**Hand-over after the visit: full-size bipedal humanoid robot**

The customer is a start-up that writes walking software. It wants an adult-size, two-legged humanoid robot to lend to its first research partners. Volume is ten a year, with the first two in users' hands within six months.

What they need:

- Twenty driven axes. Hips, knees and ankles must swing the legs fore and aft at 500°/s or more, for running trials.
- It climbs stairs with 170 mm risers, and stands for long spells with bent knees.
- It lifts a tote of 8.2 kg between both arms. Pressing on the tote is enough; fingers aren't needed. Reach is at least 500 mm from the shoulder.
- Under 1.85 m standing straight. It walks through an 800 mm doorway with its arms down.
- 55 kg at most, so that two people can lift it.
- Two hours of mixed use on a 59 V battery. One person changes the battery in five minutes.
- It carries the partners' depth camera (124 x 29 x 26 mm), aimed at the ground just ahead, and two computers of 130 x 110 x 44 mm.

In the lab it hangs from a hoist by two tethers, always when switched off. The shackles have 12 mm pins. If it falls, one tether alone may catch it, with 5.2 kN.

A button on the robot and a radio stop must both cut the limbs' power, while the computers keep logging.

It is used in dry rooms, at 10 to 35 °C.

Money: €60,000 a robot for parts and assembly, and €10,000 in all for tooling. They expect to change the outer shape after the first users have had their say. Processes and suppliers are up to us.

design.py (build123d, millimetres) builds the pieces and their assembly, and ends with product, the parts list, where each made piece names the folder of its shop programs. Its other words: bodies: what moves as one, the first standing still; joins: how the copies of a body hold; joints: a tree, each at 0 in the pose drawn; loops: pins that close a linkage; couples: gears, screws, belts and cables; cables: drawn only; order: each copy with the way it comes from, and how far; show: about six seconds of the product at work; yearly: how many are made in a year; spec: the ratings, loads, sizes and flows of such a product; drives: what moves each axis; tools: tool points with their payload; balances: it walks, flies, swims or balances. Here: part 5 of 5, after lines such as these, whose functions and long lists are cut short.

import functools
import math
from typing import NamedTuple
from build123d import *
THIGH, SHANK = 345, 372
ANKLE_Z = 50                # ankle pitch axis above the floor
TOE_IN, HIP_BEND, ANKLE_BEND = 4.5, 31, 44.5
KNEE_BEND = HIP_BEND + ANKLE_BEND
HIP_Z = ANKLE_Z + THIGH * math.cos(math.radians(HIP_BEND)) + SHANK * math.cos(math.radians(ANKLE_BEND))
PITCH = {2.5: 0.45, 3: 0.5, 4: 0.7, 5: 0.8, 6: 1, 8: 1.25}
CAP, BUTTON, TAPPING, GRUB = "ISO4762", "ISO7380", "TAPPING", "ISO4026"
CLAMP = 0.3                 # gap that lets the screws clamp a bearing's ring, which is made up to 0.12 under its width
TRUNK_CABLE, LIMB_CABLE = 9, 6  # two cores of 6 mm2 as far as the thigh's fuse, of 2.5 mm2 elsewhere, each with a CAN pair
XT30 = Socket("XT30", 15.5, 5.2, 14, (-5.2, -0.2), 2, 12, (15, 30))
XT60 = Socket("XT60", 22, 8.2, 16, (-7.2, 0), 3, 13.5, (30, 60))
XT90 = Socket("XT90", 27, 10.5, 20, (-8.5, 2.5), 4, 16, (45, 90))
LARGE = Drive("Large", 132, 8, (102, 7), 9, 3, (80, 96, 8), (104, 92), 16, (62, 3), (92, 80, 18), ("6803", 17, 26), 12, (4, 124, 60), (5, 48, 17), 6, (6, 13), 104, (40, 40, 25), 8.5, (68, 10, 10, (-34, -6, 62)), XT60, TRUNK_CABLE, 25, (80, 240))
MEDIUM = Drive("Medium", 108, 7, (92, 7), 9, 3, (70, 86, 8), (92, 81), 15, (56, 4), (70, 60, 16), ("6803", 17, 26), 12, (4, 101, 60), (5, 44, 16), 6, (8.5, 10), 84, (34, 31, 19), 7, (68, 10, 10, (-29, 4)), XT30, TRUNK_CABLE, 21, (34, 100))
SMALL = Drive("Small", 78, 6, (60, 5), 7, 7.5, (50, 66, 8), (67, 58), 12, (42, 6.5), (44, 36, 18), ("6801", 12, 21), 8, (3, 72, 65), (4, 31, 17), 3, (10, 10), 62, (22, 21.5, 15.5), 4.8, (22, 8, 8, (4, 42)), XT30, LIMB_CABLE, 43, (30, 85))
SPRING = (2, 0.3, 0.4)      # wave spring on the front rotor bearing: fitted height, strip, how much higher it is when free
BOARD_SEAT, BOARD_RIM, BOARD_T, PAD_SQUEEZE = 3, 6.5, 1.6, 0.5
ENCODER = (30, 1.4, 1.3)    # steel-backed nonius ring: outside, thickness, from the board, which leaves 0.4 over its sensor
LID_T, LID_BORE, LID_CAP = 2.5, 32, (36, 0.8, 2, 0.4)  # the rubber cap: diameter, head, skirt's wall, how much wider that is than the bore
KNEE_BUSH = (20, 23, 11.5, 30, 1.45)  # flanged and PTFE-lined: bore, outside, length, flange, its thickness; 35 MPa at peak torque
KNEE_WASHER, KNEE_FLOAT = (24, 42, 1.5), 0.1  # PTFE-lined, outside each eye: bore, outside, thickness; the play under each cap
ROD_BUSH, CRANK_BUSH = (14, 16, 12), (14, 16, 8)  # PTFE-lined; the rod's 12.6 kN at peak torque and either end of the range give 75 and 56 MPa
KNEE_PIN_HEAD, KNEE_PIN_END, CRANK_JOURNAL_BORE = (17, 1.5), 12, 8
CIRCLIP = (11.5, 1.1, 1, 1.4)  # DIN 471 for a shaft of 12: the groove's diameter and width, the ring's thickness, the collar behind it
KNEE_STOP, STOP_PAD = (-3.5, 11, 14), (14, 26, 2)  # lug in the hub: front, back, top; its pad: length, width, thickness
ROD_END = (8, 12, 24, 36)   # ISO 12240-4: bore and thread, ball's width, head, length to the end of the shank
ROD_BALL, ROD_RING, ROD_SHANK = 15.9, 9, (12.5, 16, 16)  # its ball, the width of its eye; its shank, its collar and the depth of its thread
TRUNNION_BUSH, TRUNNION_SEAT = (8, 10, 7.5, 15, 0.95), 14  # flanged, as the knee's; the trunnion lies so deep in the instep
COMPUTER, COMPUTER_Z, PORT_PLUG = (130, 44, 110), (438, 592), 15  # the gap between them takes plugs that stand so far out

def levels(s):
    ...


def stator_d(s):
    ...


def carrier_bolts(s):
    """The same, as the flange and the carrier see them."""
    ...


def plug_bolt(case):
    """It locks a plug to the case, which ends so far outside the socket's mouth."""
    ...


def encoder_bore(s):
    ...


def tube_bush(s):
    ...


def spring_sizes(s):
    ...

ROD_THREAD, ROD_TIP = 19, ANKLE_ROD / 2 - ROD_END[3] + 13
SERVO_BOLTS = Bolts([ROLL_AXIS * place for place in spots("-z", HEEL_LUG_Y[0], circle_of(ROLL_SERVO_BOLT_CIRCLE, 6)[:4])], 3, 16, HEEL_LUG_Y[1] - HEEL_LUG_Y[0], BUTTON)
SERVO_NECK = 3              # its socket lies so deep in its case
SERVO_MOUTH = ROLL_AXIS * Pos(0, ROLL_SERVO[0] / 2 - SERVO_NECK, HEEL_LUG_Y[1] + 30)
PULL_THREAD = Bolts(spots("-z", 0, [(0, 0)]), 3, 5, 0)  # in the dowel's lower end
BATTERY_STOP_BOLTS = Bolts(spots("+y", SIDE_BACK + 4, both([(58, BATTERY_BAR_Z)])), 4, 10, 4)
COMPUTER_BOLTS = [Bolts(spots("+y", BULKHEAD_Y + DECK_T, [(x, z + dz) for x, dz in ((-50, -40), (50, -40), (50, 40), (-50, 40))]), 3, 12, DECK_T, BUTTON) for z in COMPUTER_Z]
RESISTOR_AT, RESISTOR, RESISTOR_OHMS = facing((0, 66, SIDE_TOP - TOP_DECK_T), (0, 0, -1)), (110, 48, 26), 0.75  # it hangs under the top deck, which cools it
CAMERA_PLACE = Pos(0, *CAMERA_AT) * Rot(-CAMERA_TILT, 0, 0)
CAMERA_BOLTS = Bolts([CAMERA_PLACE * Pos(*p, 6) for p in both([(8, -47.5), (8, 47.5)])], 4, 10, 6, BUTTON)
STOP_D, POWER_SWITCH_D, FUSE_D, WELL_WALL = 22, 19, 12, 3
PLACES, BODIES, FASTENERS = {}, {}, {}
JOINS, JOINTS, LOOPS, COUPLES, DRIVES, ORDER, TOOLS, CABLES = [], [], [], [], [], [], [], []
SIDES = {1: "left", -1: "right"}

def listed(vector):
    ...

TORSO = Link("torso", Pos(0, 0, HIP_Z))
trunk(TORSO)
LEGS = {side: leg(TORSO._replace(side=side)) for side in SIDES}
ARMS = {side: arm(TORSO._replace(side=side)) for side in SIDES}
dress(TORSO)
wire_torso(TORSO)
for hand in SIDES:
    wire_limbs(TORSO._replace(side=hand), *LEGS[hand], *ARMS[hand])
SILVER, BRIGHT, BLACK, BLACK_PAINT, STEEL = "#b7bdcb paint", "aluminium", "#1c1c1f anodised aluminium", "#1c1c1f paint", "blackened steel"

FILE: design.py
def made(folder, material, finish, **more):
    return {"folder": folder, "material": material, "finish": finish, **more}

def bought(name, grams, finish, material="steel", **more):
    return {"bought": name, "grams": grams, "finish": finish, "material": material, **more}


def threads(bolts, depth, place=Location()):
    """The tapped holes of a bought unit."""
    ends = [[listed((place * p * Pos(0, 0, -z)).position) for z in (bolts.grip, bolts.grip + depth)] for p in bolts.places]
    return [{"male": False, "d": bolts.d, "pitch": PITCH[bolts.d], "from": a, "to": b} for a, b in ends]


def thread(male, d, pitch, a, b):
    return [{"male": male, "d": d, "pitch": pitch, "from": a, "to": b}]


AL6061, AL7075, CRMO, BEARING_STEEL, STAINLESS, TUBE_STEEL = "aluminium 6061-T6", "aluminium 7075-T6", "alloy steel 42CrMo4", "bearing steel 100Cr6", "stainless steel 303", "stainless steel 304"


def socket_name(socket):
    return f"{socket.name} (2+2), {socket.amps[0]} A, {socket.amps[1]} A peak"


def drive_pieces(s, motor_grams, reducer_grams, bearing_grams, motor_torque, motor_amps):
    n, key, z = s.name, s.name.lower(), levels(s)
    motor = f"frameless torque motor {stator_d(s)} x {s.motor[2]}, 75 V, {motor_torque[0]} N m rated, {motor_torque[1]} N m peak at {motor_amps} A, with thermistor"
    reducer = f"hollow single-stage cycloidal reducer set {s.ring[0]} mm, {s.ratio}:1, {s.torque[1]} N m peak"  # its maker supplies flange, threads and dowels to drawing
    rollers = "sealed full-complement crossed roller bearing {} x {} x {}".format(*s.bearing)
    return {
        **{f"{n} {part} {look}": made(f"{key}_{part.replace(' ', '_')}", AL6061, finish) for part in ("gear case", "motor case", "lid") for look, finish in (("black", BLACK), ("bright", BRIGHT))},
        f"{n} output flange": made(f"{key}_output_flange", AL7075, BRIGHT),
        f"{n} rotor shaft": made(f"{key}_rotor_shaft", CRMO, STEEL),
        f"{n} wire tube": made(f"{key}_wire_tube", TUBE_STEEL, "steel"),
        f"{n} driver board": made(f"{key}_driver_board", "FR4", "green"),
        f"{n} gap pad": bought(f"self-adhesive insulating thermal gap pad {BOARD_SEAT + PAD_SQUEEZE:g} thick, 6 W/mK", round(s.pad[0] * (s.pad[1] - s.pad[2]) / 100), "#8fa3b8 rubber", "silicone"),
        f"{n} stator": bought(motor, motor_grams[0], "copper"),
        f"{n} magnet ring": bought(motor, motor_grams[1], "nickel"),
        f"{n} ring gear": bought(reducer, reducer_grams[0], STEEL, AL7075),  # a light alloy ring with hardened pins
        f"{n} carrier": bought(reducer, reducer_grams[1], "steel", threads=threads(carrier_bolts(s), z.hub - CLAMP - z.web)),
        f"{n} eccentric": bought(reducer, reducer_grams[2], "steel"),
        f"{n} output bearing outer ring": bought(rollers, bearing_grams, "steel"),
        f"{n} output bearing inner ring": bought(rollers, bearing_grams, "steel"),
        f"{n} drive plug": bought(f"overmoulded plug {socket_name(s.socket)}, with screw lug, on two cables to {s.cable} mm", 2 * s.cable, "black plastic", "PA6"),
    }


ROLL_SERVO_NAME = "planetary servo actuator 50 x 52, 36:1, 7 N m rated, 22 N m peak, with a crowned spline shaft ISO 14 6 x 13 x 16, two encoders, driver for 24 to 75 V, 120 ohm CAN terminator and XT30 (2+2) socket"
ROD_END_NAME = "spherical rod end ISO 12240-4 size 8, female"
DEPTH_CAMERA = "stereo depth camera 124 x 29 x 26, USB 5 V"
PIECES = {
    **drive_pieces(LARGE, (520, 150), (200, 500, 45), 55, (3.6, 11), 70),
    **drive_pieces(MEDIUM, (340, 85), (125, 375, 45), 48, (1.8, 5.5), 28),
    **drive_pieces(SMALL, (180, 35), (65, 175, 28), 38, (0.8, 2.2), 25),
    "Large gear case black": made("large_ribbed_gear_case", AL6061, BLACK),
    "Power board": made("power_board", "FR4", "green"),
    "Leg plug": bought(f"overmoulded plug {socket_name(XT90)}", 16, "black plastic", "PA6"),
    "Arm plug": bought(f"overmoulded plug {socket_name(XT30)}", 5, "black plastic", "PA6"),
    "Ankle roll drive plug": bought(f"overmoulded plug {socket_name(XT30)}, with screw lug", 6, "black plastic", "PA6"),
    **{f"{socket.name} socket": bought(f"socket for boards {socket_name(socket)}", grams, "#e0b020 plastic", "brass") for socket, grams in ((XT30, 2), (XT60, 5), (XT90, 9))},  # brass contacts in a nylon body
    **{f"{size}{job} encoder ring".capitalize(): bought(f"magnetic nonius encoder ring on a steel back, 32 and 31 pole pairs, {encoder_bore(s)} x {ENCODER[0]} x {ENCODER[1]}", 4, "dark grey plastic")
       for size, s in (("", LARGE), ("small ", SMALL)) for job in ("rotor", "output")},
    **{name: bought("wave spring washer {} x {} x {}, 30 N".format(*spring_sizes(s), SPRING[1]), 0.3, "steel", "spring steel", flexible=True) for name, s in (("Wave spring", LARGE), ("Small wave spring", SMALL))},
    **{name: bought("dry-running polymer sleeve bush {:g} x {:g} x {:g}, for 2 m/s".format(*tube_bush(s)), 0.2, "black plastic", "PPS-GF40") for name, s in (("Tube bush", LARGE), ("Small tube bush", SMALL))},
    "Lid cap": bought(f"rubber blanking plug for a {LID_BORE} mm hole", 1.5, "black rubber", "rubber EPDM"),
    **{f"Bearing {n} {part} ring": {"bought": f"BEARING {n}"} for n in ("6801", "6803", "6804") for part in ("outer", "inner")},
    **{f"Bearing GE12 {part} ring": bought("spherical plain bearing GE 12 C, ISO 12240-1, 12 x 22 x 10, PTFE-lined", 8, "steel") for part in ("outer", "inner")},
    **{name: bought("PTFE-lined steel-backed bush {} x {} x {}".format(*sizes), grams, "steel") for name, sizes, grams in (("Knee rod bush", ROD_BUSH, 4), ("Crank bush", CRANK_BUSH, 3))},
    **{name: bought("PTFE-lined steel-backed flanged bush {} x {} x {}".format(*sizes[:3]), grams, "steel") for name, sizes, grams in (("Knee bush", KNEE_BUSH, 11), ("Trunnion bush", TRUNNION_BUSH, 2))},
    "Knee thrust washer": bought("PTFE-lined steel-backed thrust washer {} x {} x {}".format(*KNEE_WASHER), 10, "steel"),
    "Knee pin circlip": bought(f"circlip DIN 471 {KNEE_PIN_END} x {CIRCLIP[2]}", 0.5, STEEL, "spring steel", flexible=True),
    "Knee stop pad": bought("self-adhesive polyurethane buffer {} x {} x {}, 90 Shore A".format(*STOP_PAD), 1, "black rubber", "TPU"),
    "Rod end": bought(ROD_END_NAME, 36, "zinc steel", threads=thread(False, 8, PITCH[8], [0, -ROD_END[3], 0], [0, ROD_SHANK[2] - ROD_END[3], 0])),
    "Rod end ball": bought(ROD_END_NAME, 10, "steel"),
    "Jam nut": {"bought": "ISO4035 M8"},
    "Dowel 5x16": {"bought": "ISO2338 5x16"},
    "Pull dowel 5x12": bought("pull dowel DIN 7979 D 5 x 12, hardened, with a female thread M3", 1.5, "steel", threads=threads(PULL_THREAD, PULL_THREAD.length)),
    "Washer M5": {"bought": "ISO7089 M5"},
    "Ankle roll drive case": bought(ROLL_SERVO_NAME, 270, BRIGHT, threads=threads(SERVO_BOLTS, 8) + threads(plug_bolt(SERVO_NECK), 7, SERVO_MOUTH)),
    "Ankle roll drive output": bought(ROLL_SERVO_NAME, 36, "steel"),
    **{f"{name} {side}": made(f"{name.lower().replace(' ', '_')}_{side}", material, finish) for side in SIDES.values() for name, material, finish in (
        ("Roll yoke", AL7075, BRIGHT), ("Thigh frame", AL7075, BRIGHT), ("Thigh plate", AL7075, BRIGHT), ("Shank", AL7075, BRIGHT),
        ("Ankle block", AL7075, BRIGHT), ("Upper arm", AL7075, BRIGHT), ("Shank cover", "PA12", SILVER), ("Upper arm cover", "PA12", SILVER), ("Forearm cover", "PA12", SILVER),
        ("Flank", "PA12", BLACK_PAINT))},
    **{name: made(name.lower().replace(" ", "_"), material, finish) for name, material, finish in (
        ("Yaw bracket", AL7075, BRIGHT), ("Hip bumper", "PA12", "grey paint"), ("Knee crank", AL7075, BRIGHT), ("Knee rod", AL7075, BRIGHT), ("Knee pin", BEARING_STEEL, "steel"), ("Crank journal", CRMO, STEEL),
        ("Crank pin", BEARING_STEEL, "steel"), ("Knee cap", CRMO, STEEL), ("Rod pin", CRMO, STEEL), ("Encoder hub", AL6061, BRIGHT), ("Small encoder hub", AL6061, BRIGHT),
        ("Knee shaft", CRMO, STEEL), ("Ankle crank", AL7075, BLACK), ("Ankle pin", CRMO, STEEL), ("Ankle cap", AL6061, BRIGHT), ("Trunnion", CRMO, STEEL),
        ("Heel lug", AL7075, BRIGHT), ("Foot", AL7075, BRIGHT), ("Sole", "rubber", "black rubber"), ("Thigh cover", "PA12", SILVER),
        ("Shoulder bracket", AL7075, BLACK), ("Arm yoke", AL7075, BRIGHT), ("Upper arm tie", AL6061, BRIGHT), ("Elbow plate", AL7075, BRIGHT), ("Forearm", AL7075, BLACK),
        ("Stub core", AL6061, BRIGHT), ("Hand stub", "rubber", "black rubber"), ("Pelvis", AL7075, BLACK), ("Side plate", AL6061, BLACK), ("Battery shelf", AL6061, BLACK), ("Mid deck", AL6061, BLACK),
        ("Top deck", AL6061, BLACK), ("Bulkhead", AL6061, BLACK), ("Chest plate", AL6061, BLACK), ("Battery bar", AL6061, BLACK), ("Neck", AL6061, "#4a4d58 paint"),
        ("Camera bracket", AL6061, BRIGHT), ("Chest cover", "PA12", SILVER), ("Chest panel", "PA12", BLACK_PAINT), ("Waist cover", "PA12", SILVER), ("Belt", "PA12", SILVER),
        ("Head", "PA12", SILVER), ("Head panel", "acrylic", "#26272c plastic"), ("Cowl", "PA12", BLACK_PAINT), ("Back cover", "PA12", SILVER), ("Battery door", "PA12", SILVER))},
    "Ankle rod": made("ankle_rod", STAINLESS, "steel", threads=[t for way in (1, -1) for t in thread(True, 8, PITCH[8], [0, 0, way * ROD_TIP], [0, 0, way * (ROD_TIP - ROD_THREAD)])]),
    "Battery": bought("lithium-ion battery pack 16S2P 59 V 9.5 Ah 558 Wh of 45 A cells, charged to 66 V, with protection board, thermistor, 80 A fuse, and a 5 A fuse ahead of its small poles",
                      3100, "#24448c plastic", "ABS", threads=threads(BATTERY_STOP_BOLTS, 8)),
    **{f"{job} computer": bought(f"embedded {job.lower()} computer 12 V {watts} W with heat sink and fan{ports}", 650, "dark grey paint", AL6061,
                                 threads=threads(COMPUTER_BOLTS[0], 8, Pos(0, 0, -COMPUTER_Z[0]))) for job, watts, ports in (("Motion", 25, ", and four terminated CAN ports"), ("Perception", 40, ""))},
    "Battery plug": bought("right-angle anti-spark battery plug, two poles 90 A and two of 5 A", 25, "black plastic", "PA6"),
    "Contactor": bought("DC contactor 80 V 100 A with precharge, coil 12 V with suppressor", 190, "black plastic", "PA6"),
    "Converter": bought("DC converter 36-75 V to 12 V 120 W", 160, BRIGHT, AL6061),
    "Brake resistor": bought(f"aluminium-housed brake resistor {RESISTOR_OHMS} ohms 150 W, 6 kW for 0.3 s, with two leads of 4 mm2", 250, "gold", AL6061),
    "Radio stop": bought("radio stop receiver 12 V with safety relay", 50, "black plastic", "ABS"),
    "Inertial unit": bought("inertial measurement unit 5 V", 55, "#a02018 paint", AL6061),
    "Depth camera": bought(DEPTH_CAMERA, 110, BRIGHT, AL6061, threads=threads(CAMERA_BOLTS, 5, CAMERA_PLACE.inverse())),
    "Camera window": bought(DEPTH_CAMERA, 6, "black plastic", "PC"),
    "Grommet": bought("slit snap-in cable grommet 9 x 14 for a 3 mm wall", 1, "black rubber", "rubber EPDM"),
    **{name: bought(f"P-clip for a {d} mm cable", 1, "black plastic", "PA6") for name, d in (("Cable clip", LIMB_CABLE), ("Trunk clip", TRUNK_CABLE))},
    "Leg fuse holder": bought("overmoulded in-line fuse holder with screw lug and cap, on cables to 9 mm, with a blade fuse 15 A 80 V in the plus core", 20, "black plastic", "PA6"),
    "Cable coupler": bought(f"overmoulded in-line plug and socket {socket_name(XT30)}, with latch", 10, "black plastic", "PA6"),
    "Spacer": bought("spacer sleeve 3.2 x 6 x 10", 1, "brass", "brass"),
    "Stop button": bought("latching emergency stop button 22 mm, two break contacts 24 V 3 A", 45, "red plastic", "PA6", threads=thread(True, STOP_D, 1, [0, 0, -3], [0, 0, -12])),
    "Stop button nut": bought("panel nut M22 x 1", 4, "black plastic", "PA6", threads=thread(False, STOP_D, 1, [0, 0, 0], [0, 0, -4])),
    "Power switch": bought("latching push switch 19 mm, 72 V 3 A", 20, "steel", threads=thread(True, POWER_SWITCH_D, 1, [0, 0, -3], [0, 0, -12])),
    "Power switch nut": bought("panel nut M19 x 1", 4, "steel", threads=thread(False, POWER_SWITCH_D, 1, [0, 0, 0], [0, 0, -4])),
    "Fuse holder": bought("panel fuse holder with a 5 x 20 fuse T 3.15 A, 125 V DC", 8, "black plastic", "PA6", threads=thread(True, FUSE_D, 1, [0, 0, -3], [0, 0, -12])),
    "Fuse holder nut": bought("panel nut M12 x 1", 1, "black plastic", "PA6", threads=thread(False, FUSE_D, 1, [0, 0, 0], [0, 0, -4])),
    **{name: {"bought": f"{kind} {'' if kind == TAPPING else 'M'}{d:g}x{length:g}", "finish": STEEL} for name, (kind, d, length) in FASTENERS.items()},
}


def step(side, ahead=0, lift=0, turn=0, spread=0):
    """A leg's joint values for a level foot, moved so far from where it stands."""
    y = THIGH * math.sin(math.radians(HIP_BEND)) - SHANK * math.sin(math.radians(ANKLE_BEND)) + ahead
    z = HIP_Z - ANKLE_Z - lift
    reach = math.hypot(y, z)
    hip, shin = (math.degrees(math.acos((a * a + reach * reach - b * b) / (2 * a * reach)) + way * math.atan2(y, z)) for a, b, way in ((THIGH, SHANK, 1), (SHANK, THIGH, -1)))
    values = {"hip yaw": turn, "hip roll": spread, "hip pitch": hip - HIP_BEND, "knee crank": hip + shin - KNEE_BEND, "ankle crank": shin - ANKLE_BEND, "ankle roll": -spread}
    return {f"{side} {joint}": round(value, 1) + 0.0 for joint, value in values.items()}


def swing(side, pitch=0, roll=0, yaw=0, elbow=0):
    return {f"{side} shoulder pitch": pitch, f"{side} shoulder roll": roll, f"{side} arm yaw": yaw, f"{side} elbow": elbow}


SHOW = [{"move": {**step("left", *left_foot), **step("right", *right_foot), **swing("left", *left_arm), **swing("right", *right_arm)}, "seconds": seconds}
        for left_foot, right_foot, left_arm, right_arm, seconds in (
            ((190, 170), (), (-15, 6), (35, 4, 0, 25), 0.7),
            ((260, 2), (-70, 1), (-25, 6), (45, 4, 0, 30), 0.6),
            ((60,), (190, 170), (40, 4, 0, 30), (-20, 6), 0.7),
            ((-70, 1), (260, 2), (50, 4, 0, 35), (-30, 6), 0.6),
            ((90, 70, 30, 14), (), (10, 45, 30, 20), (5, 42, 35, 15), 0.8),
            ((), (90, 70, 30, 14), (10, 45, 30, 20), (5, 42, 35, 15), 0.7),
            ((), (), (75, 0, -20, 10), (66, -3, -11, 2), 0.8),
            ((), (), (50, 0, -20, 70), (41, -3, -11, 62), 0.6),
            ((), (), (), (), 0.7))]

product = {
    "name": "Humanoid robot",
    "yearly": 10,
    "pieces": {name: PIECES[name] for name in PLACES},
    "bodies": BODIES,
    "joins": JOINS,  # every machine screw is set with medium threadlocker
    "joints": JOINTS,
    "loops": LOOPS,
    "couples": COUPLES,
    "drives": DRIVES,
    "tools": TOOLS,
    "balances": True,
    # Rails: 59 V (48 to 66), 80 A, from the battery's fuse and plug through the contactor to the power board, with a minus lead of its own, and from there on one
    #   fused chain a limb, each with a CAN pair from the motion computer, terminated in its last drive. A leg has 2 x 20 A fuses, an XT90 and 6 mm2 as far as the
    #   15 A fuse on its thigh: 40 A, and 90 A for a second, which is two large drives at peak torque and full speed (43 A each). Behind that fuse, and in an arm,
    #   2.5 mm2 and XT30 carry 15 A, and 30 A for a second. The chain is spliced in each plug's head, so a drive's contacts carry its own current only; the medium
    #   drives, whose XT30 hangs on a leg's 40 A, have a 15 A fuse on their boards. The motion computer keeps the chains to those peaks, and their sum to 90 A, both ways.
    #   What the drives give back goes to the battery. With that full or cut off, the power board's chopper holds the rail at 67 V (4.2 V a cell, under the pack's
    #   own cut-out): its brake resistor takes the whole 90 A, 6 kW, or three large drives braking at peak torque and full speed.
    #   12 V, 10 A, from the pack's 5 A fuse and the plug's small poles through the 3.15 A fuse, the power switch and the converter, to both computers, the radio
    #   stop and the contactor's coil.
    #   5 V from the computers' ports. Cables to computers and sensors have several cores, and carry their own return
    # Motors: each stator's three phases and thermistor go to the driver board behind it (phase peaks: large 70 A, medium 28 A, small 25 A; so wound, each reaches
    #   its speed on 52 V), which reads both encoder rings. The bridges switch at 40 kHz, on 408, 272 and 88 uF of polymer capacitors beside their ceramics.
    #   The chains run hip yaw, hip roll, hip pitch, knee, ankle pitch, ankle roll (driver inside), and shoulder pitch, shoulder roll, arm yaw, elbow.
    #   Each CAN pair has 120 ohms at both ends: in the computer's port, and in the ankle roll drive or on the elbow's board, whose solder bridge is shut.
    # There are no brakes: it hangs from the lugs of its side plates when it is off. The stop button and the radio stop lie in series with the contactor's coil, and
    #   cut the drives; the computers run on.
    # Sensors: the inertial unit goes to the motion computer, the camera by USB to the perception computer, and Ethernet joins the two, which have their own fans.
    "cables": CABLES,
    "order": ORDER,
    "show": SHOW,
    "spec": {"grams": 55000, "volts": 59, "run_hours": 2},
}
